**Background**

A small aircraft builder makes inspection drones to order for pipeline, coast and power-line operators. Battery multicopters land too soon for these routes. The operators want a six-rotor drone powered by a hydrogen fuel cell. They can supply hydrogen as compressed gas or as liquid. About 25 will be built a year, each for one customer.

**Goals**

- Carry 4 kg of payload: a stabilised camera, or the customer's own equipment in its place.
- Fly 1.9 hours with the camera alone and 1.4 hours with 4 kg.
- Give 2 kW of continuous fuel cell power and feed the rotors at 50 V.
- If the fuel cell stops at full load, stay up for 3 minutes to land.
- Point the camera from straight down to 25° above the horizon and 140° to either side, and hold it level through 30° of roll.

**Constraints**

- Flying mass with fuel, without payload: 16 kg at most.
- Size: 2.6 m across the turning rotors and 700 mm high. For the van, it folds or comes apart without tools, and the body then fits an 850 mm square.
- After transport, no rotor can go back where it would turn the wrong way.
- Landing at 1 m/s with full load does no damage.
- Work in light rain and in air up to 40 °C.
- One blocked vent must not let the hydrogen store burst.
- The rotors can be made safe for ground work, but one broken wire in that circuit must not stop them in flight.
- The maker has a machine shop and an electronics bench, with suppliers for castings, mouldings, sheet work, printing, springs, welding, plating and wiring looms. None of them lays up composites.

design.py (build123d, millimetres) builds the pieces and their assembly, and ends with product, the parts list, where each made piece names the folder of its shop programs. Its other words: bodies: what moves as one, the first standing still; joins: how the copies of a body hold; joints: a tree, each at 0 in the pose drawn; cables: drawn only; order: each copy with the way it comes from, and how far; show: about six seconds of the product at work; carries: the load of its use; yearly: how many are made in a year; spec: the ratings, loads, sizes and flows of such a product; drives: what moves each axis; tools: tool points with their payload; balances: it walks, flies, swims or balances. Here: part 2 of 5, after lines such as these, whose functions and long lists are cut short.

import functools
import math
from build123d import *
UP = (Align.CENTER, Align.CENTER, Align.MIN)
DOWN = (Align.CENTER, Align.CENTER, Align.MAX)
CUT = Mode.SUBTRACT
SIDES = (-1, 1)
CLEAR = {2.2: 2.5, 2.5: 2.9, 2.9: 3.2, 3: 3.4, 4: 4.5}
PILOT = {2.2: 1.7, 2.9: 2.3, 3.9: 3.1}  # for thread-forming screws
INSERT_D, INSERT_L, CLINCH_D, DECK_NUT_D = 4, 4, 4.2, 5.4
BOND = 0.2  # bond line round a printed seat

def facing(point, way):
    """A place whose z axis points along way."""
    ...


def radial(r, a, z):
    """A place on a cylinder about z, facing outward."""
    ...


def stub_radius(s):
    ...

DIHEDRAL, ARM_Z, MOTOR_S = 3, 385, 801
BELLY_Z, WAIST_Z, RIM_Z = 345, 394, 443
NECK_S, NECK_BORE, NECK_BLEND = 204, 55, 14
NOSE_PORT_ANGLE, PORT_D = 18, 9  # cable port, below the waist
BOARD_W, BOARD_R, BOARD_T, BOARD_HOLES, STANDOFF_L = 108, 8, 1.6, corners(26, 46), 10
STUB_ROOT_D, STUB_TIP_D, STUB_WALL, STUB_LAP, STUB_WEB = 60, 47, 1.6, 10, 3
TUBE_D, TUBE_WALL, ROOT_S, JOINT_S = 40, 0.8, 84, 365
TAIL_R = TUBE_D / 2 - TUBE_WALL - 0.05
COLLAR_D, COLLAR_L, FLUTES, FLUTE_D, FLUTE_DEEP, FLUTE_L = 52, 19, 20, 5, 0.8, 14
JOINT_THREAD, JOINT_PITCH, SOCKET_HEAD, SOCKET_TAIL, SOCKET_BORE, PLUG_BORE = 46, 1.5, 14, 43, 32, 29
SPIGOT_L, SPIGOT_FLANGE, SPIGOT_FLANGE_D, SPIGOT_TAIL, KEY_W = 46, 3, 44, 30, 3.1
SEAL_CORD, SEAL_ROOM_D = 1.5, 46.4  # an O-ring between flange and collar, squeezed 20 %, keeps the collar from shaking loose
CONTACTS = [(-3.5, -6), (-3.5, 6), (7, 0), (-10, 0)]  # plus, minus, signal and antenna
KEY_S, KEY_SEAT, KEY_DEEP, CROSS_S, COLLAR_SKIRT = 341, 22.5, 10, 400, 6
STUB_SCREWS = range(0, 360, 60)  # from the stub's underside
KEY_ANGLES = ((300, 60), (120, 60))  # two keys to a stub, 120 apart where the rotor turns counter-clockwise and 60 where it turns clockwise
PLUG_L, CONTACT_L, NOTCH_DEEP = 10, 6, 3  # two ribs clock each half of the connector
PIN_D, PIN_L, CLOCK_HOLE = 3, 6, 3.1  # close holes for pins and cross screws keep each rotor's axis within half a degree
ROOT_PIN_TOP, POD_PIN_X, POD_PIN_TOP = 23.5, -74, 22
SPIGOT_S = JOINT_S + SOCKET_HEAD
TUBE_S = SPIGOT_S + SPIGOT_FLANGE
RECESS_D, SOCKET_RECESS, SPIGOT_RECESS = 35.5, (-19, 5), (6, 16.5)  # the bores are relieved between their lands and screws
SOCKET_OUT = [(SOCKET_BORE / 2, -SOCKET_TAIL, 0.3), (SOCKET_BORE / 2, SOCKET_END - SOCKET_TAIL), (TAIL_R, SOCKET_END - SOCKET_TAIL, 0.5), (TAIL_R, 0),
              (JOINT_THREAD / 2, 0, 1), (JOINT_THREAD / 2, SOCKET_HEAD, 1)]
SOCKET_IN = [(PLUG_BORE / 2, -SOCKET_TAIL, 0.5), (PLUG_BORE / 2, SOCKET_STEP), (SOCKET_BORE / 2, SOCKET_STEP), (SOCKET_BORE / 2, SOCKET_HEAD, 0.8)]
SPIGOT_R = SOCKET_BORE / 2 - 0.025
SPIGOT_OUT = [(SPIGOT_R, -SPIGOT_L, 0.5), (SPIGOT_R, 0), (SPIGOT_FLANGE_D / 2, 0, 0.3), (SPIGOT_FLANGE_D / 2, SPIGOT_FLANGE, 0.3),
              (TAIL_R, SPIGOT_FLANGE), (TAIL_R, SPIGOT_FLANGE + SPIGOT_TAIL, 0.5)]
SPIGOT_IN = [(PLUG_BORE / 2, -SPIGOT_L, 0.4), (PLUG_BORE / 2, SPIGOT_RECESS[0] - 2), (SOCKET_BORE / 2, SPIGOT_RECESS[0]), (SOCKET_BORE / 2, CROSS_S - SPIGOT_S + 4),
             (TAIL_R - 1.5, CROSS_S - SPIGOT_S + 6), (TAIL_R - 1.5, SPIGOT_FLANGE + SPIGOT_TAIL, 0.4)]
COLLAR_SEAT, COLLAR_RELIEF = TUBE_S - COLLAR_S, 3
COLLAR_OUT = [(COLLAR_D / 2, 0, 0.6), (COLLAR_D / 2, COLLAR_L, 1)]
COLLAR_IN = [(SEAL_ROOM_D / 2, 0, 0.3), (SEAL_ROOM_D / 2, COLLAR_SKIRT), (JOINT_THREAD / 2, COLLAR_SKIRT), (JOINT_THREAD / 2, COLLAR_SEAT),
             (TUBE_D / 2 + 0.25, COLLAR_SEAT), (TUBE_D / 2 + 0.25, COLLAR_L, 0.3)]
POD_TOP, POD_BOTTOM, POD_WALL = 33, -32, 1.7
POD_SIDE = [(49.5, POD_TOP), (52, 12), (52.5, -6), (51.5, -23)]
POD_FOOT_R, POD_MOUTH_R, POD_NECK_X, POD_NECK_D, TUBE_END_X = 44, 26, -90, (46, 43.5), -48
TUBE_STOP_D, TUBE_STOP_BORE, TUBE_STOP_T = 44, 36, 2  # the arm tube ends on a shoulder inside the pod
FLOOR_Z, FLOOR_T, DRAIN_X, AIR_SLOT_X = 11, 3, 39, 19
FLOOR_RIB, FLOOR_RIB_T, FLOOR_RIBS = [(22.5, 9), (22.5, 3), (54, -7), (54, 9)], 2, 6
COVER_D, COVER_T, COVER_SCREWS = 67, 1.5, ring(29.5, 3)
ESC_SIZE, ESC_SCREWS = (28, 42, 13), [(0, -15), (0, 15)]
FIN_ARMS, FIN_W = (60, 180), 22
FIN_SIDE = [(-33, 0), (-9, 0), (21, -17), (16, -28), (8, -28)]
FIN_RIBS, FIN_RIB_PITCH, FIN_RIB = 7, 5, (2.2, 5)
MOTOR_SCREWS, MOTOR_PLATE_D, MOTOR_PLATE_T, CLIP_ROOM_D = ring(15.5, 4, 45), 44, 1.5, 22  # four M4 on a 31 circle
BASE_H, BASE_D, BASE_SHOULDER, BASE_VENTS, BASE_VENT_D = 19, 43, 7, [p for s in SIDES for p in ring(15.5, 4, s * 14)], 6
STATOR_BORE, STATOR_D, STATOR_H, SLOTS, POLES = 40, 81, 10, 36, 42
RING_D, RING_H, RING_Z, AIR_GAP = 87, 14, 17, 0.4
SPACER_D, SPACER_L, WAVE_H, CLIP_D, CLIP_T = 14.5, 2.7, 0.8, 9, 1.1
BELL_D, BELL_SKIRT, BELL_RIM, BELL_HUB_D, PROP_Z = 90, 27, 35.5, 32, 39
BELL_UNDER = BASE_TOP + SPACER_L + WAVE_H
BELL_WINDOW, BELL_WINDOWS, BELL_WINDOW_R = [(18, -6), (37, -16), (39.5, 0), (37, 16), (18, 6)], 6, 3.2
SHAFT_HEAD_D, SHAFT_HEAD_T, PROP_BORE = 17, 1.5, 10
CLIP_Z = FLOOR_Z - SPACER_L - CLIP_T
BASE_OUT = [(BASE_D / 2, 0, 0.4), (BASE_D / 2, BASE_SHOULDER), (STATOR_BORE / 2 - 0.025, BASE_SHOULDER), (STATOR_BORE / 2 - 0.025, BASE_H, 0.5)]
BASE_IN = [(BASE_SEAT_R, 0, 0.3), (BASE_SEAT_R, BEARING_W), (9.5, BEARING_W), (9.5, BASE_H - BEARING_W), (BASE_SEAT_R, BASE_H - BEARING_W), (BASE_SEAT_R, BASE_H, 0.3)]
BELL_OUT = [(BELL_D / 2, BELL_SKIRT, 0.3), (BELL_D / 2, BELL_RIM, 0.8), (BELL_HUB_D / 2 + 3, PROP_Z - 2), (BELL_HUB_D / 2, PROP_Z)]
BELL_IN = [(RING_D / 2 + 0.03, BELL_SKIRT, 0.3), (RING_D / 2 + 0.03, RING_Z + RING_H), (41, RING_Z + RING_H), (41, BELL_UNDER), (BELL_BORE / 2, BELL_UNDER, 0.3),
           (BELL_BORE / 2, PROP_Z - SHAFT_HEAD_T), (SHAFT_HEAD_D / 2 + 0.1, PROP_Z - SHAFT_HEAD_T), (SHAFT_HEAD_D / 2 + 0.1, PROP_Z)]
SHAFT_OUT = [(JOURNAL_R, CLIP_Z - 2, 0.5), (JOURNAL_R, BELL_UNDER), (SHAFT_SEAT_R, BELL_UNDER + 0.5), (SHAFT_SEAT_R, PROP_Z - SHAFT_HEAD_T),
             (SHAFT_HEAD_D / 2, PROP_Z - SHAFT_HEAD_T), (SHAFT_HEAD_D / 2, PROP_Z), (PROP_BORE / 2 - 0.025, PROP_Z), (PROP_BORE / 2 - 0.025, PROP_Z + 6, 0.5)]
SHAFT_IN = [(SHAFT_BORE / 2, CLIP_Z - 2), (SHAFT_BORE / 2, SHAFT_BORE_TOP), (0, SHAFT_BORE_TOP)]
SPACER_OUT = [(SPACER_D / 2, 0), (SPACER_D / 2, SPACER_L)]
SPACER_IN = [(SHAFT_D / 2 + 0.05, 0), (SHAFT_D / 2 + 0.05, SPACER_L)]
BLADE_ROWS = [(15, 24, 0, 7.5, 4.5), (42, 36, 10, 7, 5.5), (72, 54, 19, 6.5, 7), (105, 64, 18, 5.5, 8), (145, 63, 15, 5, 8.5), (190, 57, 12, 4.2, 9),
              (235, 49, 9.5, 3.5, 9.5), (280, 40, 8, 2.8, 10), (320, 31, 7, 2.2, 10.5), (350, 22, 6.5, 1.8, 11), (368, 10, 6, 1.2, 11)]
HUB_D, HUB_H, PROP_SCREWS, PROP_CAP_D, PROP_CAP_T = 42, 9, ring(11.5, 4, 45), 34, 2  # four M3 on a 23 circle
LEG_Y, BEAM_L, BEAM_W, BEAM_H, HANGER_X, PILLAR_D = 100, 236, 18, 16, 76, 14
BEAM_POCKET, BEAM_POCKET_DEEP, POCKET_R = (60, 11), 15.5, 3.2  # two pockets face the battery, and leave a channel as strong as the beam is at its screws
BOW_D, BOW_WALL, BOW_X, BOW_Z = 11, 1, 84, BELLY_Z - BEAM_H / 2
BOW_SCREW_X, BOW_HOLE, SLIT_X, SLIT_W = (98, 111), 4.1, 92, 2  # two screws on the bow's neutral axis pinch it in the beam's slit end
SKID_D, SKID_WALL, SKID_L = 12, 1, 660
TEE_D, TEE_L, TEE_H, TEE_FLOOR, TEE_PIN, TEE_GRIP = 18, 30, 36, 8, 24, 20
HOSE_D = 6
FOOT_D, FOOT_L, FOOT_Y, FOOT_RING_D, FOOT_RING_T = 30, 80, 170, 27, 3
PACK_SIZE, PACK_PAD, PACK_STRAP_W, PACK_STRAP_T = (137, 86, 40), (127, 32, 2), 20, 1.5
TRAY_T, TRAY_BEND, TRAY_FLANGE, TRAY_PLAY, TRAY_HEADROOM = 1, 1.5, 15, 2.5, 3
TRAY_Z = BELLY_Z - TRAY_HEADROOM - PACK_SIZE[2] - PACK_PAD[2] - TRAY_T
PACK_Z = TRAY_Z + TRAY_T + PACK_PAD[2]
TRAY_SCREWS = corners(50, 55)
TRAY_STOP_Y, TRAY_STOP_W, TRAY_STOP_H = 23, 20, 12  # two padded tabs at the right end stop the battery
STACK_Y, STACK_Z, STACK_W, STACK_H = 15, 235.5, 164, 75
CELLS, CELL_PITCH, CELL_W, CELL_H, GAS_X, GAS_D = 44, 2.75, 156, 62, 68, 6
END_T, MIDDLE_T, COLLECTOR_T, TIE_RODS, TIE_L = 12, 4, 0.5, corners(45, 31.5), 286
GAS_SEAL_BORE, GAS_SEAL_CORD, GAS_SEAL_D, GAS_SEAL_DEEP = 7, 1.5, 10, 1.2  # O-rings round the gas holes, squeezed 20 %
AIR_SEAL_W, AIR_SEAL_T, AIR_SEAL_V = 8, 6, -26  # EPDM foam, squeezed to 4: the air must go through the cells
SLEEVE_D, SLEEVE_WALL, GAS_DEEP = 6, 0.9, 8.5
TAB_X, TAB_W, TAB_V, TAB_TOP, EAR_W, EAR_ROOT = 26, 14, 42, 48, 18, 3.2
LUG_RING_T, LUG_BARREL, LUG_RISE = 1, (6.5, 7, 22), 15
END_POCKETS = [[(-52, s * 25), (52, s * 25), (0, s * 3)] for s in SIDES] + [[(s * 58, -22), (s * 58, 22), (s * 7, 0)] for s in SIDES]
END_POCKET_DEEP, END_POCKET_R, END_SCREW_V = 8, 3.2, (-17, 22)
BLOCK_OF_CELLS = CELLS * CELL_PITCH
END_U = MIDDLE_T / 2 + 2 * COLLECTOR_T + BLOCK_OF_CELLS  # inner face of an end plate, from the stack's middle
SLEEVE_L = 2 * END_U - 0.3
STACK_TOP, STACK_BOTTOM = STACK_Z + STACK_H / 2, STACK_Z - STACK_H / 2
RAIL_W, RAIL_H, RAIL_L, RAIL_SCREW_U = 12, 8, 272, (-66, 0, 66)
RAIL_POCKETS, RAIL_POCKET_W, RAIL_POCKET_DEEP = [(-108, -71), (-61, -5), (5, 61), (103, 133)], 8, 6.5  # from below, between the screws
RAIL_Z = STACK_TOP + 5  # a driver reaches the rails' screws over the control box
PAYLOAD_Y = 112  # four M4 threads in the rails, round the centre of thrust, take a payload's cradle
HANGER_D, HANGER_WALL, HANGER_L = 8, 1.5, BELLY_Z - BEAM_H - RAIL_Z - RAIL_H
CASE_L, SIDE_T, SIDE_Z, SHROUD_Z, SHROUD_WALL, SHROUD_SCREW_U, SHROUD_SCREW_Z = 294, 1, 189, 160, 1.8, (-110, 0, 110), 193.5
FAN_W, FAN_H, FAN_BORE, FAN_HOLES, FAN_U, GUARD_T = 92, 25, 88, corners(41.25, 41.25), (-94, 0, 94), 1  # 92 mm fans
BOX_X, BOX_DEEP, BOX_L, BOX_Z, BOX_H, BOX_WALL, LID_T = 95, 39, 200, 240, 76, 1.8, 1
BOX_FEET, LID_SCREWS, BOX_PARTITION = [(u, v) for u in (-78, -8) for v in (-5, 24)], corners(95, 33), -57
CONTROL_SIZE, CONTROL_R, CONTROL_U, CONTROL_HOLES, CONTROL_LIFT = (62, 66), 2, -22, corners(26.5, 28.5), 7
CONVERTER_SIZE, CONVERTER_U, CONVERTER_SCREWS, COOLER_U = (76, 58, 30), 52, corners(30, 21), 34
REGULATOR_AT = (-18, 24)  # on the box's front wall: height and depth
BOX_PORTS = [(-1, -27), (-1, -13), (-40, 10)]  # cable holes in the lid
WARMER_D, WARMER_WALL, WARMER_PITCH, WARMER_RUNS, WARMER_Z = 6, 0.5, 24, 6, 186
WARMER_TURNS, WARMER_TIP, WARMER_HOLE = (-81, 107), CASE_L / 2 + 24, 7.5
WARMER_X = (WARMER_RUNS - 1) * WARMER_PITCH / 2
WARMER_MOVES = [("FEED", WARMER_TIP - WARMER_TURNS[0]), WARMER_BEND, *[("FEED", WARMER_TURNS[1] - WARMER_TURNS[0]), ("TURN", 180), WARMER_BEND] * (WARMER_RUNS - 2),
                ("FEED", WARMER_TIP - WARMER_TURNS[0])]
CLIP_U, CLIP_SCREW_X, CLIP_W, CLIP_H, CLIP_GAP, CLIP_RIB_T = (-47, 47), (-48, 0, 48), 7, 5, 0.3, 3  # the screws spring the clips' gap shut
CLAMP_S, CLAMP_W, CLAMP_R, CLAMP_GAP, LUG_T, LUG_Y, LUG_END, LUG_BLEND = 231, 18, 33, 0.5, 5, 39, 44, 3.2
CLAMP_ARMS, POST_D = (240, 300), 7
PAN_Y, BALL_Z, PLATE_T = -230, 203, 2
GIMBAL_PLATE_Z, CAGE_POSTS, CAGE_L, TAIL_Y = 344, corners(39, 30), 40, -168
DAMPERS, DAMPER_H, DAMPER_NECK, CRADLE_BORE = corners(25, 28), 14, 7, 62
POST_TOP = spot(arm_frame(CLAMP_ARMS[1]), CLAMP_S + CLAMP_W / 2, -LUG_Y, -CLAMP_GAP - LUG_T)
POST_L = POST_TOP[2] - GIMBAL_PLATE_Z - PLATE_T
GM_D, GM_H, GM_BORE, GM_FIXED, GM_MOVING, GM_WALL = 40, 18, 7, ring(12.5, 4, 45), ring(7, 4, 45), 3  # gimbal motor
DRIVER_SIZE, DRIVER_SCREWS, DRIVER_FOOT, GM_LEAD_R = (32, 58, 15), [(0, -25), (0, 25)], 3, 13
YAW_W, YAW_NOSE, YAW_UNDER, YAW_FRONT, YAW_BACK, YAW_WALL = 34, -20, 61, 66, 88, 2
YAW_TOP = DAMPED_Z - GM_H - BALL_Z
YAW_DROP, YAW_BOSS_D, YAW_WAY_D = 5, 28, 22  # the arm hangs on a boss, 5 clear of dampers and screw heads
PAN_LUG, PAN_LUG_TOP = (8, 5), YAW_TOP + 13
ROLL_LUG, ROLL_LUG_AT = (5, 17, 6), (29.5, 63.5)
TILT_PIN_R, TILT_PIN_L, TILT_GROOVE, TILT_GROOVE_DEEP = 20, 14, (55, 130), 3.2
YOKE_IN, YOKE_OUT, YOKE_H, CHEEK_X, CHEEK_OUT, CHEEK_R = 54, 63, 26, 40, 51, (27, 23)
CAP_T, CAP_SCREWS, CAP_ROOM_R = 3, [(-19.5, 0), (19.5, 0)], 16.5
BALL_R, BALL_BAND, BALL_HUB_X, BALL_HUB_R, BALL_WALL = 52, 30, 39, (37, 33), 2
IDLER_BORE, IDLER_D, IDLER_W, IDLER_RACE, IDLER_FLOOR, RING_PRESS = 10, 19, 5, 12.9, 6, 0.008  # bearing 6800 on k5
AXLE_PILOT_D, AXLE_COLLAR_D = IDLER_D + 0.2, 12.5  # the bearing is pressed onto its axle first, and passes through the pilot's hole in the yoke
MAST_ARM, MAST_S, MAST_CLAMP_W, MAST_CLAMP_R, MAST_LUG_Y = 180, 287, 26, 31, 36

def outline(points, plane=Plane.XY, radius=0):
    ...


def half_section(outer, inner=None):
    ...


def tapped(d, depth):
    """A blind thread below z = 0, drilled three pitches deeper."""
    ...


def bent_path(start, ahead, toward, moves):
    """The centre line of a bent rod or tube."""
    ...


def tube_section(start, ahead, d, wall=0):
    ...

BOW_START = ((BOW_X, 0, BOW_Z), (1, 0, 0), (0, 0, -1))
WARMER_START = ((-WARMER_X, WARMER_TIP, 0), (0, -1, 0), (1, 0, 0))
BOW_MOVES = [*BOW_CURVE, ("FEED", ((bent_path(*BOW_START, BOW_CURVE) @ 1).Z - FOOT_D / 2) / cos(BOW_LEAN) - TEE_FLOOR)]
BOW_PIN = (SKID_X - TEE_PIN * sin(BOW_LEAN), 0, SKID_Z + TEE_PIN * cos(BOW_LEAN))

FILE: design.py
def make_stub():
    length, bore, lap = JOINT_S - NECK_S, TUBE_D / 2 + BOND, NECK_BORE / 2 - BOND
    outer = [(lap, -STUB_LAP, 0.6), (lap, 0), (STUB_ROOT_D / 2, 0), (STUB_TIP_D / 2, length)]
    # webs carry the clamps' squeeze to the root tube
    webs = [(r, s - NECK_S + side * STUB_WEB / 2) for s in (CLAMP_S + CLAMP_W / 2, MAST_S) for side in SIDES for r in (bore, stub_radius(s) - STUB_WALL)[::side]]
    inner = [(bore, -STUB_LAP, 0.6), (bore, -STUB_LAP + 4), (lap - STUB_WALL, -STUB_LAP + 5), (lap - STUB_WALL, 2), (stub_radius(NECK_S + 6) - STUB_WALL, 6), *webs,
             (stub_radius(JOINT_S - 38) - STUB_WALL, length - 38), (bore, length - 34), (bore, length)]
    with BuildPart() as stub:
        revolve(half_section(outer, inner), Axis.Z)
        with Locations(*[radial(KEY_SEAT, a, KEY_S - NECK_S) for a in STUB_SCREWS]):
            Cylinder(3.2, 4, align=UP, mode=CUT)
            Cylinder(CLEAR[3] / 2, 6, align=DOWN, mode=CUT)
    return stub.part


# ================================================================ Arms and rotors


SOCKET_TAPS = [radial(TAIL_R, a, KEY_S - JOINT_S) for a in STUB_SCREWS]


def make_arm_socket():
    with BuildPart() as socket:
        revolve(half_section(SOCKET_OUT, SOCKET_IN), Axis.Z)
        revolve(half_section([(RECESS_D / 2, z) for z in SOCKET_RECESS], [(PLUG_BORE / 2, z) for z in SOCKET_RECESS]), Axis.Z, mode=CUT)
        with Locations((0, 0, -SOCKET_TAIL)):
            Box(2 * TUBE_D, KEY_W, NOTCH_DEEP, align=UP, mode=CUT)
        # two of the six stub screws are longer: they reach through the wall and key the spigot
        with Locations(*SOCKET_TAPS):
            Hole(1.5, 5)
    return socket.part


def keyed_spigot(keys):
    with BuildPart() as spigot:
        revolve(half_section(SPIGOT_OUT, SPIGOT_IN), Axis.Z)
        revolve(half_section([(RECESS_D / 2, z) for z in SPIGOT_RECESS], [(PLUG_BORE / 2, z) for z in SPIGOT_RECESS]), Axis.Z, mode=CUT)
        with Locations((0, 0, -SPIGOT_L)):
            Box(2 * TUBE_D, KEY_W, NOTCH_DEEP, align=UP, mode=CUT)
            # the first key clocks the arm; the second only tells the senses apart, so its slot is wider
            for angle, width in zip(keys, (KEY_W, KEY_W + 0.5)):
                with PolarLocations(SPIGOT_R, 1, angle):
                    Box(SPIGOT_R, width, KEY_DEEP, align=UP, mode=CUT)
        with Locations((0, 0, CROSS_S - SPIGOT_S)):
            Cylinder(1.5, 2 * TUBE_D, rotation=(90, 0, 0), mode=CUT)
    return spigot.part


def make_arm_spigot_ccw():
    return keyed_spigot(KEY_ANGLES[0])


def make_arm_spigot_cw():
    return keyed_spigot(KEY_ANGLES[1])


FLUTE_R = COLLAR_D / 2 - FLUTE_DEEP + FLUTE_D / 2


def make_collar():
    with BuildPart() as collar:
        revolve(half_section(COLLAR_OUT, COLLAR_IN), Axis.Z)
        with Locations((0, 0, COLLAR_SEAT)):
            Cylinder(SEAL_ROOM_D / 2, COLLAR_RELIEF, align=DOWN, mode=CUT)
        with Locations((0, 0, COLLAR_L)), PolarLocations(FLUTE_R, FLUTES):
            Cylinder(FLUTE_D / 2, FLUTE_L, align=DOWN, mode=CUT)
    return collar.part


ARM_TUBE_L = MOTOR_S + TUBE_END_X - TUBE_S
POD_PIN_HOLE = facing((TUBE_D / 2, 0, MOTOR_S + POD_PIN_X - TUBE_S), (1, 0, 0))


def make_arm_tube():
    with BuildPart() as tube:
        extrude(tube_section((0, 0, 0), (0, 0, 1), TUBE_D, TUBE_WALL), ARM_TUBE_L)
        with Locations((0, 0, CROSS_S - TUBE_S)):
            Cylinder(CLOCK_HOLE / 2, 2 * TUBE_D, rotation=(90, 0, 0), mode=CUT)
        with Locations(POD_PIN_HOLE):
            Hole(CLOCK_HOLE / 2, PIN_L)
    return tube.part


def pod_section(wall):
    side = [(r - wall, z) for r, z in POD_SIDE]
    with BuildSketch(Plane.XZ) as sketch:
        with BuildLine():
            Spline(*side, (POD_FOOT_R + 5 - 0.7 * wall, POD_BOTTOM + 2 + 0.7 * wall), (POD_FOOT_R, POD_BOTTOM + wall), tangents=((0.18, -1), (-1, 0)))
            Polyline((POD_FOOT_R, POD_BOTTOM + wall), (0, POD_BOTTOM + wall), (0, POD_TOP), side[0])
        make_face()
    return sketch.sketch


def make_pod():
    neck = facing((POD_NECK_X, 0, 0), (1, 0, 0))
    with BuildPart() as rib:
        extrude(outline(FLOOR_RIB, Plane.XZ), FLOOR_RIB_T / 2, both=True)
    with BuildPart() as room:
        revolve(pod_section(POD_WALL), Axis.Z)
        with Locations(facing((TUBE_END_X + TUBE_STOP_T, 0, 0), (1, 0, 0))):
            Cylinder(TUBE_STOP_D / 2, 10, align=DOWN, mode=CUT)
            Cylinder(TUBE_STOP_BORE / 2, 2 * TUBE_STOP_T, align=DOWN)
        # the motor's floor, ribbed so that it rings well above the rotor's speed
        with Locations((0, 0, FLOOR_Z)):
            Cylinder(60, FLOOR_T, align=DOWN, mode=CUT)
        with PolarLocations(0, FLOOR_RIBS, 180 / FLOOR_RIBS):
            add(rib.part, mode=CUT)
    with BuildPart() as pod:
        revolve(pod_section(0), Axis.Z)
        with Locations(neck):
            Cone(POD_NECK_D[1] / 2, POD_NECK_D[0] / 2, 50, align=UP)
        fillet(pod.faces().filter_by(GeomType.CONE)[0].edges().filter_by(GeomType.BSPLINE), 6)
        add(room.part, mode=CUT)
        with Locations(neck):
            Cylinder(TUBE_D / 2 + BOND, TUBE_END_X - POD_NECK_X, align=UP, mode=CUT)
        # a pin under the neck clocks the pod and backs up its bond
        with Locations((POD_PIN_X, 0, 0)):
            Cylinder(CLOCK_HOLE / 2, TUBE_D, align=DOWN, mode=CUT)
        # screw holes, air windows and a drain
        with BuildSketch(Plane.XY.offset(FLOOR_Z)):
            Circle(CLIP_ROOM_D / 2)
            with Locations(*MOTOR_SCREWS):
                Circle(CLEAR[4] / 2)
            with PolarLocations(36, FLOOR_RIBS):
                RectangleRounded(16, 22, 6)
        extrude(amount=-FLOOR_T, mode=CUT)
        with Locations((0, 0, POD_BOTTOM)):
            with Locations(*COVER_SCREWS):
                Cylinder(3.2, 10, align=UP)
                Cylinder(PILOT[2.9] / 2, 10, align=UP, mode=CUT)
            Cylinder(POD_MOUTH_R, 2 * POD_WALL, align=UP, mode=CUT)
            with Locations((DRAIN_X, 0)):
                Cylinder(2.5, 2 * POD_WALL, align=UP, mode=CUT)
    return pod.part


def make_pod_cover():
    with BuildPart() as cover:
        with BuildSketch():
            Circle(COVER_D / 2)
            with Locations(*COVER_SCREWS, *ESC_SCREWS):
                Circle(CLEAR[3] / 2, mode=CUT)
            with GridLocations(2 * AIR_SLOT_X, 0, 2, 1):
                SlotOverall(26, 5, 90, mode=CUT)
        extrude(amount=COVER_T)
    return cover.part


def make_motor_plate():
    with BuildPart() as plate:
        with BuildSketch():
            Circle(MOTOR_PLATE_D / 2)
            Circle(CLIP_ROOM_D / 2, mode=CUT)
            with Locations(*MOTOR_SCREWS):
                Circle(CLEAR[4] / 2, mode=CUT)
        extrude(amount=MOTOR_PLATE_T)
    return plate.part


BASE_TAPS = [facing((x, y, 0), (0, 0, -1)) for x, y in MOTOR_SCREWS]


def make_motor_base():
    with BuildPart() as base:
        revolve(half_section(BASE_OUT, BASE_IN), Axis.Z)
        with Locations(*BASE_TAPS):
            add(tapped(4, 9), mode=CUT)
        with Locations(*BASE_VENTS):
            Cylinder(BASE_VENT_D / 2, BASE_H, align=UP, mode=CUT)
    return base.part


def make_motor_bell():
    with BuildPart() as bell:
        revolve(half_section(BELL_OUT, BELL_IN), Axis.Z)
        with BuildSketch(Plane.XY.offset(PROP_Z)):
            with PolarLocations(0, BELL_WINDOWS):
                add(outline(BELL_WINDOW, radius=BELL_WINDOW_R))
            with Locations(*PROP_SCREWS):
                Circle(1.5)
        extrude(amount=BELL_UNDER - PROP_Z, mode=CUT)
    return bell.part


def make_motor_shaft():
    with BuildPart() as shaft:
        revolve(half_section(SHAFT_OUT, SHAFT_IN), Axis.Z)
        extrude(tube_section((0, 0, CLIP_Z + CLIP_T), (0, 0, 1), CLIP_D + 6, 3), -CLIP_T - 0.05, mode=CUT)
    return shaft.part


def make_shaft_spacer():
    with BuildPart() as spacer:
        revolve(half_section(SPACER_OUT, SPACER_IN), Axis.Z)
    return spacer.part


def make_propeller_cap():
    with BuildPart() as cap:
        with BuildSketch():
            Circle(PROP_CAP_D / 2)
            Circle(PROP_BORE / 2, mode=CUT)
            with Locations(*PROP_SCREWS):
                Circle(CLEAR[3] / 2, mode=CUT)
        extrude(amount=PROP_CAP_T)
    return cap.part


def blade_section(hand, radius, chord, angle, thickness, height):
    """A cambered section; the leading edge points the way the blade turns."""
    camber = 0.04 * chord * min(angle / 10, 1)
    foil = [(0.5, 0, 0), (0.4, 0.4, 0.38), (0.15, 0.95, 0.5), (-0.2, 0.8, 0.33), (-0.5, 0, 0.06)]
    upper, lower = ([(hand * u * chord, c * camber + s * t * thickness) for u, c, t in foil] for s in (1, -1))
    with BuildSketch(Plane.YZ.offset(radius)) as sketch:
        with BuildLine(Location((0, height), hand * angle)):
            Spline(*upper[::-1], *lower[1:])
            Line(lower[-1], upper[-1])
        make_face()
    return sketch.sketch


def make_propeller(hand):
    with BuildPart() as propeller:
        Cylinder(HUB_D / 2, HUB_H, align=UP)
        blade = loft([blade_section(hand, *row) for row in BLADE_ROWS])
        add(blade, rotation=(0, 0, 180))
        Hole(PROP_BORE / 2)
        with Locations(*PROP_SCREWS):
            Hole(1.6)
    return propeller.part


def make_stator():
    with BuildPart() as stator:
        extrude(tube_section((0, 0, 0), (0, 0, 1), 56, (56 - STATOR_BORE) / 2), STATOR_H)
        with PolarLocations(0, SLOTS):
            with Locations((33.5, 0, STATOR_H / 2)):
                Box(12, 2.4, STATOR_H)
                Box(9.5, 4.4, STATOR_H + 6)
            with Locations((STATOR_D / 2 - 0.7, 0, STATOR_H / 2)):
                Box(1.2, 5.4, STATOR_H)
    return stator.part


def make_magnet_ring():
    with BuildPart() as rotor:
        extrude(tube_section((0, 0, 0), (0, 0, 1), RING_D, 1.2), RING_H)
        with Locations((0, 0, 1)), PolarLocations(STATOR_D / 2 + AIR_GAP + 0.8, POLES):
            Box(1.6, 4.8, STATOR_H, align=UP)
    return rotor.part


def make_arm_plug(pins):
    """One half of the arm's connector; it mates toward +z."""
    with BuildPart() as half:
        Cylinder(PLUG_BORE / 2 - 0.05, PLUG_L, align=DOWN)
        with Locations(*[Rot(0, 0, b) * Pos(PLUG_BORE / 2, 0) for b in STUB_SCREWS if b % 180]):  # room for the keys' tips
            Box(3, KEY_W + 1, PLUG_L, align=DOWN, mode=CUT)
        with Locations((0, 0, 0 if pins else NOTCH_DEEP - PLUG_L)):
            Box(SOCKET_BORE - 0.6, KEY_W - 0.1, NOTCH_DEEP, align=DOWN)
        with Locations(*CONTACTS):
            if pins:
                Cylinder(1.75, CONTACT_L, align=UP)
            else:
                Cylinder(1.75, CONTACT_L, align=DOWN, mode=CUT)
    return half.part


def make_pod_fin():
    with BuildPart() as fin:
        extrude(outline(FIN_SIDE, Plane.XZ), FIN_W / 2, both=True)
        fillet([e for e in fin.edges().filter_by(Axis.Y) if e.center().Z < -1], 3)
        root, tip = Vector(*FIN_SIDE[0]), Vector(*FIN_SIDE[-1])
        with BuildSketch(Plane.XZ):
            with Locations(Pos(root + (tip - root) * 0.57) * Rot(0, 0, (tip - root).get_signed_angle(Vector(1, 0), Vector(0, 0, -1)))), GridLocations(FIN_RIB_PITCH, 0, FIN_RIBS, 1):
                Rectangle(*FIN_RIB)
        extrude(amount=FIN_W / 2, both=True)
    return fin.part


# ================================================================ Landing gear and battery tray


def beam_pockets():
    with BuildSketch() as sketch, GridLocations(HANGER_X, 0, 2, 1):
        RectangleRounded(*BEAM_POCKET, POCKET_R)
    return sketch.sketch


def make_leg_beam():
    with BuildPart() as beam:
        Box(BEAM_L, BEAM_W, BEAM_H)
        with BuildSketch(Plane.XZ.offset(-BEAM_W / 2)):
            add(beam_pockets())
        extrude(amount=BEAM_POCKET_DEEP, mode=CUT)
        with Locations(*[facing((s * BOW_X, 0, 0), (s, 0, 0)) for s in SIDES]):
            Cylinder(BOW_D / 2 + 0.05, BEAM_L / 2, align=UP, mode=CUT)
        with BuildSketch(Plane.XY.offset(-BEAM_H / 2)), GridLocations(BEAM_L, 0, 2, 1):
            SlotOverall(BEAM_L - 2 * SLIT_X, SLIT_W)
        extrude(amount=BEAM_H / 2, mode=CUT)
        with Locations(*[(s * x, 0) for s in SIDES for x in BOW_SCREW_X]):
            Cylinder(BOW_HOLE / 2, BEAM_W, rotation=(90, 0, 0), mode=CUT)
        with GridLocations(2 * HANGER_X, 0, 2, 1):
            Hole(CLEAR[4] / 2)
        with Locations((0, 0, BEAM_H / 2)):
            add(tapped(4, 10), mode=CUT)
    return beam.part


def make_bow():
    with BuildPart() as bow:
        sweep(tube_section(*BOW_START[:2], BOW_D, BOW_WALL), bent_path(*BOW_START, BOW_MOVES))
        with Locations(*[(x, 0, BOW_Z) for x in BOW_SCREW_X]):
            Cylinder(BOW_HOLE / 2, 2 * BOW_D, rotation=(90, 0, 0), mode=CUT)
        with Locations(BOW_PIN):
            Cylinder(1.6, 2 * BOW_D, rotation=(90, 0, 0), mode=CUT)
    return bow.part


def make_skid_tee():
    with BuildPart() as tee:
        Cylinder(TEE_D / 2, TEE_L, rotation=(90, 0, 0))
        Cylinder(TEE_D / 2 - 1, TEE_H, align=UP)
        with Locations((0, 0, TEE_PIN)):
            Cylinder(4, TEE_GRIP, rotation=(90, 0, 0))
            Cylinder(CLEAR[3] / 2, TEE_GRIP, rotation=(90, 0, 0), mode=CUT)
        with Locations((0, 0, TEE_FLOOR)):
            Cylinder(BOW_D / 2 + BOND, TEE_H, align=UP, mode=CUT)
        Cylinder(SKID_D / 2 + BOND, TEE_L, rotation=(90, 0, 0), mode=CUT)
    return tee.part


def make_skid():
    with BuildPart() as skid:
        extrude(tube_section((0, 0, 0), (0, 0, 1), SKID_D, SKID_WALL), SKID_L / 2, both=True)
    return skid.part


def make_foot():
    with BuildPart() as foot:
        extrude(tube_section((0, 0, 0), (0, 0, 1), FOOT_D, (FOOT_D - SKID_D) / 2), FOOT_L / 2, both=True)
    return foot.part


def make_foot_ring():
    with BuildPart() as collar:
        extrude(tube_section((0, 0, 0), (0, 0, 1), FOOT_RING_D, (FOOT_RING_D - SKID_D) / 2 - BOND), FOOT_RING_T)
    return collar.part


def make_skid_plug():
    with BuildPart() as plug:
        revolve(half_section([(SKID_D / 2 - SKID_WALL, -10, 0.8), (SKID_D / 2 - SKID_WALL, 0), (SKID_D / 2, 0), (SKID_D / 2, 3, 1)]), Axis.Z)
    return plug.part


def make_hose_tie():
    with BuildPart() as tie:
        with BuildSketch():
            for grow, mode in ((1, Mode.ADD), (0, CUT)):
                Circle(BOW_D / 2 + grow, mode=mode)
                with Locations((0, (BOW_D + HOSE_D) / 2 + 1)):
                    Circle(HOSE_D / 2 + grow, mode=mode)
        extrude(amount=1.8, both=True)
    return tie.part


TRAY_Y, TRAY_H, TRAY_L = PACK_SIZE[1] / 2 + TRAY_PLAY + TRAY_T, BELLY_Z - TRAY_Z, PACK_SIZE[0]

def folded_section(points, plane):
    """Sheet along a centre line with square bends."""
    with BuildSketch(plane) as sketch:
        with BuildLine() as line:
            FilletPolyline(*points, radius=TRAY_BEND + TRAY_T / 2)
        trace(line.line, line_width=TRAY_T)
    return sketch.sketch


def make_battery_tray():
    half = TRAY_T / 2
    hat = [(TRAY_Y - half, half), (TRAY_Y - half, TRAY_H - half), (TRAY_Y + TRAY_FLANGE, TRAY_H - half)]
    with BuildPart() as tray:
        extrude(folded_section([*[(-y, z) for y, z in hat[::-1]], *hat], Plane.YZ), TRAY_L / 2, both=True)
        stop_x = TRAY_L / 2 + TRAY_BEND + half
        for s in SIDES:
            extrude(folded_section([(TRAY_L / 2 - 5, half), (stop_x, half), (stop_x, TRAY_STOP_H)], Plane.XZ.offset(s * TRAY_STOP_Y)), TRAY_STOP_W / 2, both=True)
        with Locations(*[(x, y, TRAY_H) for x, y in TRAY_SCREWS]):
            Hole(CLEAR[3] / 2, 2 * TRAY_T)
    return tray.part


def make_battery_pad():
    with BuildPart() as pad:
        with BuildSketch():
            RectangleRounded(*PACK_PAD[:2], 5)
        extrude(amount=PACK_PAD[2])
    return pad.part


def make_battery_strap():
    """Round the battery and the floor of its tray."""
    high = PACK_Z + PACK_SIZE[2] - TRAY_Z
    with BuildPart() as strap:
        with BuildSketch(Plane.XZ), Locations((0, high / 2)):
            RectangleRounded(TRAY_L + 2 * PACK_STRAP_T, high + 2 * PACK_STRAP_T, PACK_STRAP_T)
            Rectangle(TRAY_L, high, mode=CUT)
        extrude(amount=PACK_STRAP_W / 2, both=True)
        with Locations((-TRAY_L / 2 - 2, 0, high / 2)):  # buckle
            Box(3, PACK_STRAP_W + 4, 12)
    return strap.part


# ================================================================ Fuel cell


def make_hanger():
    with BuildPart() as post:
        extrude(tube_section((0, 0, 0), (0, 0, 1), HANGER_D, HANGER_WALL), HANGER_L)
    return post.part


RAIL_POSTS, PAYLOAD_U = ([s * y - STACK_Y for s in SIDES] for y in (LEG_Y, PAYLOAD_Y))


def rail_pockets():
    with BuildSketch() as sketch:
        for start, end in RAIL_POCKETS:
            with Locations((0, (start + end) / 2)):
                RectangleRounded(RAIL_POCKET_W, end - start, POCKET_R)
    return sketch.sketch


def make_hanger_rail():
    with BuildPart() as rail:
        Box(RAIL_W, RAIL_L, RAIL_H)
        with BuildSketch(Plane.XY.offset(-RAIL_H / 2)):
            add(rail_pockets())
        extrude(amount=RAIL_POCKET_DEEP, mode=CUT)
        with Locations(*[(0, y) for y in RAIL_POSTS]):
            Hole(CLEAR[4] / 2)
        with Locations(*[(0, y) for y in RAIL_SCREW_U]):
            Cylinder(1.5, RAIL_W, rotation=(0, 90, 0), mode=CUT)
        with Locations(*[(0, y) for y in PAYLOAD_U]):
            Cylinder(2, RAIL_W, rotation=(0, 90, 0), mode=CUT)
    return rail.part


# Holes of the side plates: along the stack and up, from its middle
END_SCREWS = [(s * (END_U + END_T / 2), v) for s in SIDES for v in END_SCREW_V]
RAIL_SCREWS, PAYLOAD_HOLES = ([(u, RAIL_Z + RAIL_H / 2 - STACK_Z) for u in row] for row in (RAIL_SCREW_U, PAYLOAD_U))
SHROUD_SCREWS = [(u, SHROUD_SCREW_Z - STACK_Z) for u in SHROUD_SCREW_U]
BOX_SCREWS = [(u - STACK_Y, v + BOX_Z - STACK_Z) for u, v in BOX_FEET]


def side_plate_face(side):
    with BuildSketch() as sketch:
        with Locations((0, SIDE_Z - STACK_Z)):
            RectangleRounded(CASE_L, RAIL_Z + RAIL_H - SIDE_Z, 3, align=(Align.CENTER, Align.MIN))
        with Locations(*END_SCREWS, *RAIL_SCREWS, *SHROUD_SCREWS):
            Circle(CLEAR[3] / 2, mode=CUT)
        with Locations(*PAYLOAD_HOLES):
            Circle(CLEAR[4] / 2, mode=CUT)
        with Locations((side * (END_U + END_T / 2), 0)):
            Circle(6, mode=CUT)
    return sketch.sketch


def make_left_side_plate():
    with BuildPart() as plate:
        extrude(side_plate_face(-1), SIDE_T)
    return plate.part


def make_right_side_plate():
    with BuildPart() as plate:
        extrude(side_plate_face(1), SIDE_T)
        with Locations(*BOX_SCREWS):
            Hole(CLINCH_D / 2)
    return plate.part


END_TAPS = [facing((s * STACK_W / 2, v, END_T / 2), (s, 0, 0)) for s in SIDES for v in END_SCREW_V]
END_PORT = facing((-STACK_W / 2, 0, END_T / 2), (-1, 0, 0))


GAS_HOLES = [(s * GAS_X, 0) for s in SIDES]


def eared_face(width, ears):
    """An insulating plate of the stack, with an ear behind each current tab."""
    with BuildSketch() as sketch:
        Rectangle(width, STACK_H)
        with Locations(*[(x, TAB_TOP) for x in ears]):
            Rectangle(EAR_W, TAB_TOP, align=(Align.CENTER, Align.MAX))
        fillet([v for v in sketch.vertices() if abs(v.X) < width / 2 - 1 and v.Y < TAB_TOP - 1], EAR_ROOT)
        fillet(sketch.vertices().group_by(Axis.Y)[-1], 2)
    return sketch.sketch


def make_end_plate():
    with BuildPart() as plate:
        extrude(eared_face(STACK_W, [-TAB_X]), END_T)
        with BuildSketch(Plane.XY.offset(END_T)):
            for pocket in END_POCKETS:
                add(outline(pocket, radius=END_POCKET_R))
        extrude(amount=-END_POCKET_DEEP, mode=CUT)
        with Locations(*TIE_RODS, (-TAB_X, TAB_V)):
            Hole(CLEAR[4] / 2)
        with Locations(*GAS_HOLES):
            Cylinder(GAS_SEAL_D / 2, GAS_SEAL_DEEP, align=UP, mode=CUT)
        # the gas turns from the cells' manifold to a port in the edge
        with Locations((-GAS_X, 0)):
            Cylinder(GAS_D / 2, GAS_DEEP, align=UP, mode=CUT)
            with Locations((0, 0, GAS_DEEP)):
                Cone(GAS_D / 2, 0, 0.3 * GAS_D, align=UP, mode=CUT)
        with Locations(END_PORT):
            add(tapped(6, 8), mode=CUT)
            Cylinder(2.5, STACK_W / 2 - GAS_X, align=DOWN, mode=CUT)
        with Locations(*END_TAPS):
            add(tapped(3, 9), mode=CUT)
    return plate.part


def make_middle_plate():
    with BuildPart() as plate:
        with BuildSketch():
            add(eared_face(CELL_W, [-TAB_X, TAB_X]))
            with Locations((-TAB_X, TAB_V), (TAB_X, TAB_V)):
                Circle(CLEAR[4] / 2, mode=CUT)
            with Locations(*TIE_RODS):
                Circle(SLEEVE_D / 2 + 0.1, mode=CUT)
            with Locations(*GAS_HOLES):
                Circle(GAS_D / 2, mode=CUT)
        extrude(amount=MIDDLE_T)
        with Locations(*[(x, y, z) for x, y in GAS_HOLES for z in (0, MIDDLE_T)]):
            Cylinder(GAS_SEAL_D / 2, 2 * GAS_SEAL_DEEP, mode=CUT)
    return plate.part


def cell_face():
    with BuildSketch() as sketch:
        RectangleRounded(CELL_W, CELL_H, 2)
        with Locations(*GAS_HOLES):
            Circle(GAS_D / 2, mode=CUT)
        with Locations(*TIE_RODS):  # the sleeved tie rods line the plates up
            Circle(SLEEVE_D / 2 + 0.1, mode=CUT)
    return sketch.sketch


def make_tie_sleeve():
    with BuildPart() as sleeve:
        extrude(tube_section((0, 0, 0), (0, 0, 1), SLEEVE_D, SLEEVE_WALL), SLEEVE_L / 2, both=True)
    return sleeve.part


def make_air_seal():
    with BuildPart() as strip:
        Box(2 * END_U - 1, AIR_SEAL_W, AIR_SEAL_T, align=UP)
    return strip.part


def make_collector():
    with BuildPart() as collector:
        with BuildSketch():
            add(cell_face())
            with Locations((TAB_X, TAB_TOP)):
                RectangleRounded(TAB_W, TAB_TOP / 2, 3, align=(Align.CENTER, Align.MAX))
            with Locations((TAB_X, TAB_V)):
                Circle(CLEAR[4] / 2, mode=CUT)
        extrude(amount=COLLECTOR_T)
    return collector.part


def make_terminal_lug():
    d, start, end = LUG_BARREL
    with BuildPart() as lug:
        with BuildSketch():
            Circle(4.5)
            Rectangle(start + 2, 4, align=(Align.MIN, Align.CENTER))
            Circle(2.15, mode=CUT)
        extrude(amount=LUG_RING_T)
        with Locations(facing((start, 0, d / 2 + 0.1), (1, 0, 0))):
            Cylinder(d / 2, end - start, align=UP)
    return lug.part


def make_terminal_boot():
    """It is pushed down over an ear, whose face is z = 0, on a bead of sealant."""
    low, high, rim, top = -19.5, 8.5, STACK_H / 2 - TAB_V, TAB_TOP - TAB_V
    hang = (Align.CENTER, Align.MIN, Align.MIN)
    with BuildPart() as boot:
        with Locations((0, rim, low - 1)):
            Box(EAR_W + 2, top - rim + 1.5, high - low + 2, align=hang)
        with Locations((0, rim, low)):
            Box(EAR_W - 0.2, top - rim, high - low, align=hang, mode=CUT)
            Box(2 * EAR_W, EAR_ROOT, high - low, align=hang, mode=CUT)
        with Locations((0, rim, 0.3)):
            Box(2 * EAR_W, top - rim + 0.3, high - 1, align=hang, mode=CUT)
    return boot.part


def make_cell_block():
    """Bipolar plates and membranes; cooling air runs down between the plates."""
    with BuildPart() as block:
        extrude(cell_face(), BLOCK_OF_CELLS)
        with Locations(*[(0, 0, (k + 0.5) * CELL_PITCH) for k in range(CELLS)]):
            Box(2 * GAS_X - 16, CELL_H, 1.2, mode=CUT)
    return block.part


def shroud_section(wall):
    x, top = STACK_W / 2 - wall, STACK_TOP + wall
    side = [(FAN_W / 2 + 3 - 0.4 * wall, SHROUD_Z + 1.5 * wall), (x, SIDE_Z + 0.4 * wall), (x, top)]
    return outline([*side, *[(-x, z) for x, z in side[::-1]]], Plane.XZ)


FAN_SCREWS = [(x, u + y) for u in FAN_U for x, y in FAN_HOLES]


def make_shroud():
    with BuildPart() as rib:
        extrude(shroud_section(SHROUD_WALL / 2), CLIP_RIB_T / 2, both=True)
        split(bisect_by=Plane.XY.offset(WARMER_Z - CLIP_GAP / 2), keep=Keep.BOTTOM)
        with Locations(*[(x, 0, WARMER_Z - CLIP_GAP / 2) for x in CLIP_SCREW_X]):
            Cylinder(CLIP_W / 2, 12, align=DOWN)
            Hole(PILOT[2.9] / 2, 10)
        with Locations((0, 0, WARMER_Z)), GridLocations(WARMER_PITCH, 0, WARMER_RUNS, 1):
            Cylinder(WARMER_D / 2, CLIP_W, rotation=(90, 0, 0), mode=CUT)
    with BuildPart() as shroud:
        extrude(shroud_section(0), CASE_L / 2, both=True)
        extrude(shroud_section(SHROUD_WALL), CASE_L / 2 - SHROUD_WALL, both=True, mode=CUT)
        # its end walls rise to cover the tie rods
        with Locations((0, 0, STACK_BOTTOM)):
            Box(STACK_W, CASE_L - 2 * SHROUD_WALL, STACK_H, align=UP, mode=CUT)
        # ledges under the end plates keep air from passing round them
        with Locations(*[(0, s * (CASE_L / 2 + END_U - 1) / 2, STACK_BOTTOM - 0.3) for s in SIDES]):
            Box(STACK_W - 2, CASE_L / 2 - END_U - 1, SHROUD_WALL, align=DOWN)
        # two ribs bed the warming tube; its ends drop through the rear ledge and slide out through the wall
        with Locations(*[(0, u) for u in CLIP_U]):
            add(rib.part)
        with Locations(*[(s * WARMER_X, CASE_L / 2 - SHROUD_WALL) for s in SIDES]):
            with Locations((0, 0, WARMER_Z)):
                Cylinder(WARMER_HOLE / 2, 3 * SHROUD_WALL, rotation=(90, 0, 0), mode=CUT)
            with Locations((0, 0, STACK_BOTTOM)):
                Box(WARMER_HOLE, CASE_L / 2 - END_U, 2 * SHROUD_WALL, align=(Align.CENTER, Align.MAX, Align.MAX), mode=CUT)
        with Locations(*[facing((s * STACK_W / 2, u, SHROUD_SCREW_Z), (s, 0, 0)) for s in SIDES for u in SHROUD_SCREW_U]):
            Cylinder(3.5, 10, align=DOWN)
            Cylinder(PILOT[2.9] / 2, 10, align=DOWN, mode=CUT)
        with Locations(*[(x, y, SHROUD_Z) for x, y in FAN_SCREWS]):
            Cylinder(4.2, 13, align=UP)
            Cylinder(PILOT[3.9] / 2, 13, align=UP, mode=CUT)
        with Locations(*[(0, u, SHROUD_Z) for u in FAN_U]):
            Cylinder(FAN_BORE / 2, 4, align=UP, mode=CUT)
    return shroud.part


def make_fan_guard():
    with BuildPart() as guard:
        with BuildSketch(mode=Mode.PRIVATE) as slots:
            for r in (22, 32, 42):
                add(tube_section((0, 0, 0), (0, 0, 1), 2 * r + 4, 8))
            with PolarLocations(0, 2, 45, 180):
                Rectangle(2 * FAN_W, 3, mode=CUT)
        with BuildSketch():
            RectangleRounded(FAN_W, FAN_U[2] - FAN_U[0] + FAN_W, 4)
            with Locations(*[(0, u) for u in FAN_U]):
                add(slots.sketch, mode=CUT)
            with Locations(*FAN_SCREWS):
                Circle(CLEAR[4] / 2, mode=CUT)
        extrude(amount=GUARD_T)
    return guard.part


def make_fan_frame():
    with BuildPart() as frame:
        with BuildSketch():
            RectangleRounded(FAN_W, FAN_W, 4)
            Circle(FAN_BORE / 2, mode=CUT)
            with Locations(*FAN_HOLES):
                Circle(CLEAR[4] / 2, mode=CUT)
        extrude(amount=FAN_H)
        with PolarLocations(0, 2, 45, 180):
            Box(FAN_BORE + 2, 3, 2.5, align=UP)
        Cylinder(17, 2.5, align=UP)
        Cylinder(4, 18, align=UP)
    return frame.part


def make_fan_rotor():
    with BuildPart() as rotor:
        with Locations((0, 0, 3)):
            Cylinder(17, FAN_H - 4, align=UP)
            Cylinder(4.05, 15.1, align=UP, mode=CUT)
        with PolarLocations(0, 7), Locations(Pos(29, 0, 14) * Rot(45, 0, 0)):
            Box(27, 20, 1.2)
    return rotor.part


BOX_PLACE = Plane(origin=(BOX_X, 0, BOX_Z), x_dir=(0, 1, 0), z_dir=(1, 0, 0)).location
BOX_LIFT = BOX_X - STACK_W / 2 - SIDE_T
CONTROL_SCREWS = [(CONTROL_U + u, v) for u, v in CONTROL_HOLES]
REGULATOR_PLACE = facing((-BOX_L / 2 + BOX_WALL, *REGULATOR_AT), (-1, 0, 0))


def make_control_box():
    """x runs along the stack, z away from it."""
    with BuildPart() as box:
        with BuildSketch():
            RectangleRounded(BOX_L, BOX_H, 4)
        extrude(amount=BOX_DEEP)
        with Locations((0, 0, BOX_WALL)):
            Box(BOX_L - 2 * BOX_WALL, BOX_H - 2 * BOX_WALL, BOX_DEEP, align=UP, mode=CUT)
        # a wall keeps the gas regulator apart from the electrics
        with Locations((BOX_PARTITION, 0)):
            Box(BOX_WALL, BOX_H - 2, BOX_DEEP, align=UP)
        with Locations(*LID_SCREWS):
            Cylinder(3.8, BOX_DEEP, align=UP)
            with Locations((0, 0, BOX_DEEP)):
                Cylinder(PILOT[2.9] / 2, 11, align=DOWN, mode=CUT)
        with Locations(*BOX_FEET):
            Cylinder(4.5, BOX_LIFT, align=DOWN)
            Hole(CLEAR[3] / 2, BOX_LIFT)
        with Locations(*CONTROL_SCREWS):
            Cylinder(2.6, CONTROL_LIFT, align=UP)
            Cylinder(PILOT[2.2] / 2, CONTROL_LIFT, align=UP, mode=CUT)
        with Locations(*[(CONVERTER_U + u, v) for u, v in CONVERTER_SCREWS]):
            Hole(CLEAR[3] / 2, BOX_WALL)
        with Locations(REGULATOR_PLACE):
            Hole(5.2, BOX_WALL)
        # slots for hose, leads and cooling air
        with Locations(*[(u, s * BOX_H / 2, 26) for u in (-78, -20, COOLER_U, 62) for s in SIDES]):
            Box(20, 3 * BOX_WALL, 16, mode=CUT)
    return box.part


def make_control_lid():
    with BuildPart() as lid:
        with BuildSketch():
            RectangleRounded(BOX_L, BOX_H, 4)
            with Locations(*LID_SCREWS):
                Circle(CLEAR[3] / 2, mode=CUT)
            with Locations(*BOX_PORTS):
                Circle(PORT_D / 2, mode=CUT)
            with Locations((COOLER_U, 0)), GridLocations(6, 0, 7, 1):  # the converter's air intake
                SlotOverall(44, 3, 90, mode=CUT)
        extrude(amount=LID_T)
    return lid.part


def make_control_board():
    with BuildPart() as board:
        with BuildSketch():
            RectangleRounded(*CONTROL_SIZE, CONTROL_R)
            with Locations(*CONTROL_HOLES):
                Circle(1.35, mode=CUT)
        extrude(amount=BOARD_T)
    return board.part


def make_power_board():
    with BuildPart() as board:
        with BuildSketch():
            RectangleRounded(BOARD_W, BOARD_W, BOARD_R)
            with Locations(*BOARD_HOLES):
                Circle(1.6, mode=CUT)
        extrude(amount=BOARD_T)
    return board.part


def make_warming_tube():
    with BuildPart() as tube:
        sweep(tube_section(*WARMER_START[:2], WARMER_D, WARMER_WALL), bent_path(*WARMER_START, WARMER_MOVES))
    return tube.part


def make_tube_clip():
    """It holds the warming tube down on a rib of the shroud."""
    with BuildPart() as clip:
        Box(2 * WARMER_X + 12, CLIP_W, CLIP_H, align=UP)
        with Locations((0, 0, -CLIP_GAP / 2)), GridLocations(WARMER_PITCH, 0, WARMER_RUNS, 1):
            Cylinder(WARMER_D / 2, CLIP_W, rotation=(90, 0, 0), mode=CUT)
        with Locations(*[(x, 0) for x in CLIP_SCREW_X]):
            Hole(CLEAR[2.9] / 2)
    return clip.part


# ================================================================ Gimbal and antenna


def clamp_face():
    with BuildSketch() as sketch:
        Circle(CLAMP_R)
        Rectangle(2 * (CLAMP_GAP + LUG_T), 2 * LUG_END)
        fillet([v for v in sketch.vertices() if v.X > 0 and 1 < abs(v.Y) < CLAMP_R], LUG_BLEND)
        with Locations((CLAMP_GAP, 0)):
            Rectangle(2 * CLAMP_R, 2 * LUG_END + 2, align=(Align.MAX, Align.CENTER), mode=CUT)
    return sketch.sketch


def make_stub_clamp():
    with BuildPart() as clamp:
        extrude(clamp_face(), CLAMP_W)
        Cone(stub_radius(CLAMP_S), stub_radius(CLAMP_S + CLAMP_W), CLAMP_W, align=UP, mode=CUT)
        with Locations(*[(CLAMP_GAP, s * LUG_Y, CLAMP_W / 2) for s in SIDES]):
            Cylinder(CLEAR[3] / 2, 2 * LUG_T, rotation=(0, 90, 0), mode=CUT)
    return clamp.part


POST_ENDS = [Pos(0, 0, POST_L) * Rot(0, -DIHEDRAL, 0), facing((0, 0, 0), (0, 0, -1))]


def make_gimbal_post():
    with BuildPart() as post:
        Cylinder(POST_D / 2, POST_L + 2, align=UP)
        with Locations(POST_ENDS[0]):  # cut to the lug's slope
            Box(3 * POST_D, 3 * POST_D, 5, align=UP, mode=CUT)
        with Locations(*POST_ENDS):
            add(tapped(3, 8), mode=CUT)
    return post.part


POST_HOLES = [(s * POST_TOP[0], POST_TOP[1] - PAN_Y) for s in SIDES]


def make_gimbal_plate():
    with BuildPart() as plate:
        with BuildSketch():
            RectangleRounded(92, 74, 7)
            with Locations((0, POST_HOLES[0][1])):
                SlotCenterToCenter(2 * POST_TOP[0], 14)
            with Locations((0, (TAIL_Y - PAN_Y) / 2)):
                SlotCenterToCenter(TAIL_Y - PAN_Y, 14, 90)
            RectangleRounded(54, 46, 10, mode=CUT)
            with Locations(*CAGE_POSTS, *POST_HOLES, (0, TAIL_Y - PAN_Y)):
                Circle(CLEAR[3] / 2, mode=CUT)
        extrude(amount=PLATE_T)
    return plate.part


def make_cradle_plate():
    with BuildPart() as plate:
        with BuildSketch():
            RectangleRounded(92, 74, 7)
            Circle(CRADLE_BORE / 2, mode=CUT)
            with Locations(*CAGE_POSTS):
                Circle(CLEAR[3] / 2, mode=CUT)
            with Locations(*DAMPERS):
                Circle(DAMPER_NECK / 2, mode=CUT)
        extrude(amount=PLATE_T)
    return plate.part


def make_damped_plate():
    with BuildPart() as plate:
        with BuildSketch():
            RectangleRounded(63, 69, 7)
            Circle(PORT_D / 2, mode=CUT)
            with Locations(*GM_FIXED):
                Circle(CLEAR[2.5] / 2, mode=CUT)
            with Locations(*DRIVER_SCREWS):
                Circle(CLINCH_D / 2, mode=CUT)
            with Locations(*DAMPERS):
                Circle(DAMPER_NECK / 2, mode=CUT)
        extrude(amount=PLATE_T)
    return plate.part


def make_damper():
    neck, top = DAMPER_NECK / 2, DAMPER_H + PLATE_T
    side = [(4.6, -PLATE_T - 2, 0.8), (4.6, -PLATE_T), (neck, -PLATE_T), (neck, 0), (5.5, 0), (7.5, DAMPER_H / 2, 3), (5.5, DAMPER_H), (neck, DAMPER_H), (neck, top), (4.6, top), (4.6, top + 2, 0.8)]
    with BuildPart() as damper:
        revolve(half_section(side, [(2, -PLATE_T - 2), (2, top + 2)]), Axis.Z)
    return damper.part


def make_gimbal_stator():
    """The fixed half of a hollow-shaft motor, with its encoder and two bearings; it mounts on z = 0."""
    with BuildPart() as stator:
        revolve(half_section([(GM_D / 2, 0), (GM_D / 2, 5), (17, 5), (17, 12.5)], [(5.5, 0), (5.5, 12.5)]), Axis.Z)
        with Locations(*GM_FIXED):
            Cylinder(1.25, 4.5, align=UP, mode=CUT)
    return stator.part


def make_gimbal_rotor():
    bell = [(GM_BORE / 2, 0.5), (5.45, 0.5), (5.45, 12.6), (17.4, 12.6), (17.4, 5.5), (GM_D / 2, 5.5), (GM_D / 2, GM_H), (GM_BORE / 2, GM_H)]
    with BuildPart() as rotor:
        revolve(outline(bell, Plane.XZ), Axis.Z)
        with Locations(*[(x, y, GM_H) for x, y in GM_MOVING]):
            Cylinder(1.25, 4.5, align=DOWN, mode=CUT)
    return rotor.part


def yaw_section(wall):
    front, back, under, top = YAW_FRONT + wall, YAW_BACK - wall, YAW_UNDER + wall, YAW_TOP - YAW_DROP - wall * GM_WALL / YAW_WALL
    with BuildSketch(Plane.YZ) as sketch:
        Polygon((YAW_NOSE + wall, under), (front, under), (front, 15 + 5 * wall), (back, 15 + 5 * wall), (back, top), (YAW_NOSE + wall, top), align=None)
        fillet([v for v in sketch.vertices() if v.X == back and v.Y > under], 46 - wall)
        fillet([v for v in sketch.vertices() if v.X == front and v.Y == under], 20 + wall)
    return sketch.sketch


ROLL_PLACE = facing((0, YOKE_OUT + GM_H, 0), (0, -1, 0))
TILT_PLACE = facing((CHEEK_X, 0, 0), (-1, 0, 0))
CAP_PLACES = [Plane(origin=(0, YAW_BACK, 0), x_dir=(1, 0, 0), z_dir=(0, 1, 0)).location,
              *[Plane(origin=(s * CHEEK_OUT, 0, 0), x_dir=(0, 0, 1), z_dir=(s, 0, 0)).location for s in SIDES]]
TILT_PIN = CAP_PLACES[1] * Pos(0, TILT_PIN_R)


def make_yaw_arm():
    with BuildPart() as arm:
        extrude(yaw_section(0), YAW_W / 2, both=True)
        fillet([e for e in arm.edges() if abs(e.center().X) > YAW_W / 2 - 0.1 and 16 < e.center().Z], 2.5)
        with Locations(CAP_PLACES[0]):
            Cylinder(CHEEK_R[1], YAW_BACK - YAW_FRONT, align=DOWN)
        with Locations((0, 0, YAW_TOP)):
            Cylinder(YAW_BOSS_D / 2, YAW_DROP + 1, align=DOWN)
        # this lug ends the pan on the long screw under the gimbal driver
        with Locations((*DRIVER_SCREWS[1], PAN_LUG_TOP)):
            Box(*PAN_LUG, PAN_LUG_TOP - YAW_TOP + YAW_DROP + 1, align=DOWN)
        extrude(yaw_section(YAW_WALL), YAW_W / 2 - YAW_WALL, both=True, mode=CUT)
        # seat of the pan motor, with a way in for the driver
        with Locations((0, 0, YAW_TOP)):
            Hole(GM_BORE / 2, GM_WALL)
            with Locations(*GM_MOVING):
                Hole(CLEAR[2.5] / 2, GM_WALL)
        with Locations((0, 0, YAW_UNDER)):
            Cylinder(YAW_WAY_D / 2, YAW_TOP - GM_WALL - YAW_UNDER, align=UP, mode=CUT)
        # cup of the roll motor, and the cable's way down to it
        with Locations(ROLL_PLACE):
            Cylinder(GM_D / 2 + 0.6, GM_H, align=UP, mode=CUT)
            Hole(GM_BORE / 2, GM_WALL)
            with Locations(*GM_FIXED):
                Hole(CLEAR[2.5] / 2, GM_WALL)
        with Locations(CAP_PLACES[0]):
            Cylinder(CAP_ROOM_R, YAW_BACK - YOKE_OUT - GM_H - GM_WALL, align=DOWN, mode=CUT)
            with Locations(*CAP_SCREWS):
                Cylinder(PILOT[2.2] / 2, 6, align=DOWN, mode=CUT)
        with Locations((0, YAW_BACK - 5.5, 20)):
            Box(8, 9, 22, mode=CUT)
    return arm.part


def make_yoke():
    with BuildPart() as yoke:
        with BuildSketch():
            Circle(YOKE_OUT + 1.5)
            Rectangle(2 * CHEEK_OUT - 2, YOKE_OUT, align=(Align.CENTER, Align.MIN), mode=Mode.INTERSECT)
        extrude(amount=YOKE_H / 2, both=True)
        # two lugs end the roll on the sides of the yaw arm
        with Locations(*[(s * ROLL_LUG_AT[0], ROLL_LUG_AT[1]) for s in SIDES]):
            Box(*ROLL_LUG)
        # room for the ball
        with Locations(TILT_PLACE):
            Cylinder(BALL_HUB_R[0] + 2, 2 * CHEEK_X, align=UP, mode=CUT)
        with BuildSketch():
            Circle(YOKE_IN)
            Rectangle(2 * BALL_BAND + 4, 2 * YOKE_IN, mode=Mode.INTERSECT)
        extrude(amount=YOKE_H, both=True, mode=CUT)
        for place, floor in zip(CAP_PLACES[1:], (IDLER_FLOOR, GM_WALL)):
            with Locations(place):
                Cone(*CHEEK_R, CHEEK_OUT - CHEEK_X, align=DOWN)
                Cylinder(CAP_ROOM_R, CHEEK_OUT - CHEEK_X - floor, align=DOWN, mode=CUT)
                with Locations(*CAP_SCREWS):
                    Cylinder(PILOT[2.2] / 2, 7, align=DOWN, mode=CUT)
        # seats of idler axle, tilt motor and roll motor
        for place, bore, screw in ((CAP_PLACES[1], AXLE_PILOT_D + 0.2, PILOT[2.2]), (CAP_PLACES[2], GM_BORE, CLEAR[2.5])):
            with Locations(place):
                Hole(bore / 2, CHEEK_OUT - CHEEK_X)
                with Locations(*GM_FIXED):
                    Hole(screw / 2, CHEEK_OUT - CHEEK_X)
        with Locations(TILT_PIN):
            Hole((PIN_D + BOND) / 2, CHEEK_OUT - CHEEK_X)
        with Locations(facing((0, YOKE_OUT - GM_WALL, 0), (0, -1, 0))):
            Cylinder(10, 10, align=UP, mode=CUT)
            Hole(GM_BORE / 2, GM_WALL)
            with Locations(*GM_MOVING):
                Hole(CLEAR[2.5] / 2, GM_WALL)
        # the cable's groove to the tilt motor
        with Locations(facing((CHEEK_X, GM_LEAD_R, 0), (1, 0, 0))):
            Cylinder(2.5, GM_WALL, align=UP, mode=CUT)
        with BuildSketch():
            Circle(YOKE_OUT - GM_WALL)
            with Locations((0, 12)):
                Rectangle(CHEEK_OUT - 3.5, YOKE_OUT, align=(Align.MIN, Align.MIN), mode=Mode.INTERSECT)
            Rectangle(CHEEK_X + GM_WALL, 28, align=(Align.MIN, Align.MIN), mode=CUT)
        extrude(amount=2.5, both=True, mode=CUT)
    return yoke.part


def make_gimbal_cap():
    with BuildPart() as cap:
        revolve(half_section([(CHEEK_R[1], 0), (CHEEK_R[1] - 0.5, CAP_T, 0.6)]), Axis.Z)
        with Locations(*[(x, y, CAP_T) for x, y in CAP_SCREWS]):
            Hole(CLEAR[2.2] / 2)
            Hole(2.3, 1.6)
    return cap.part
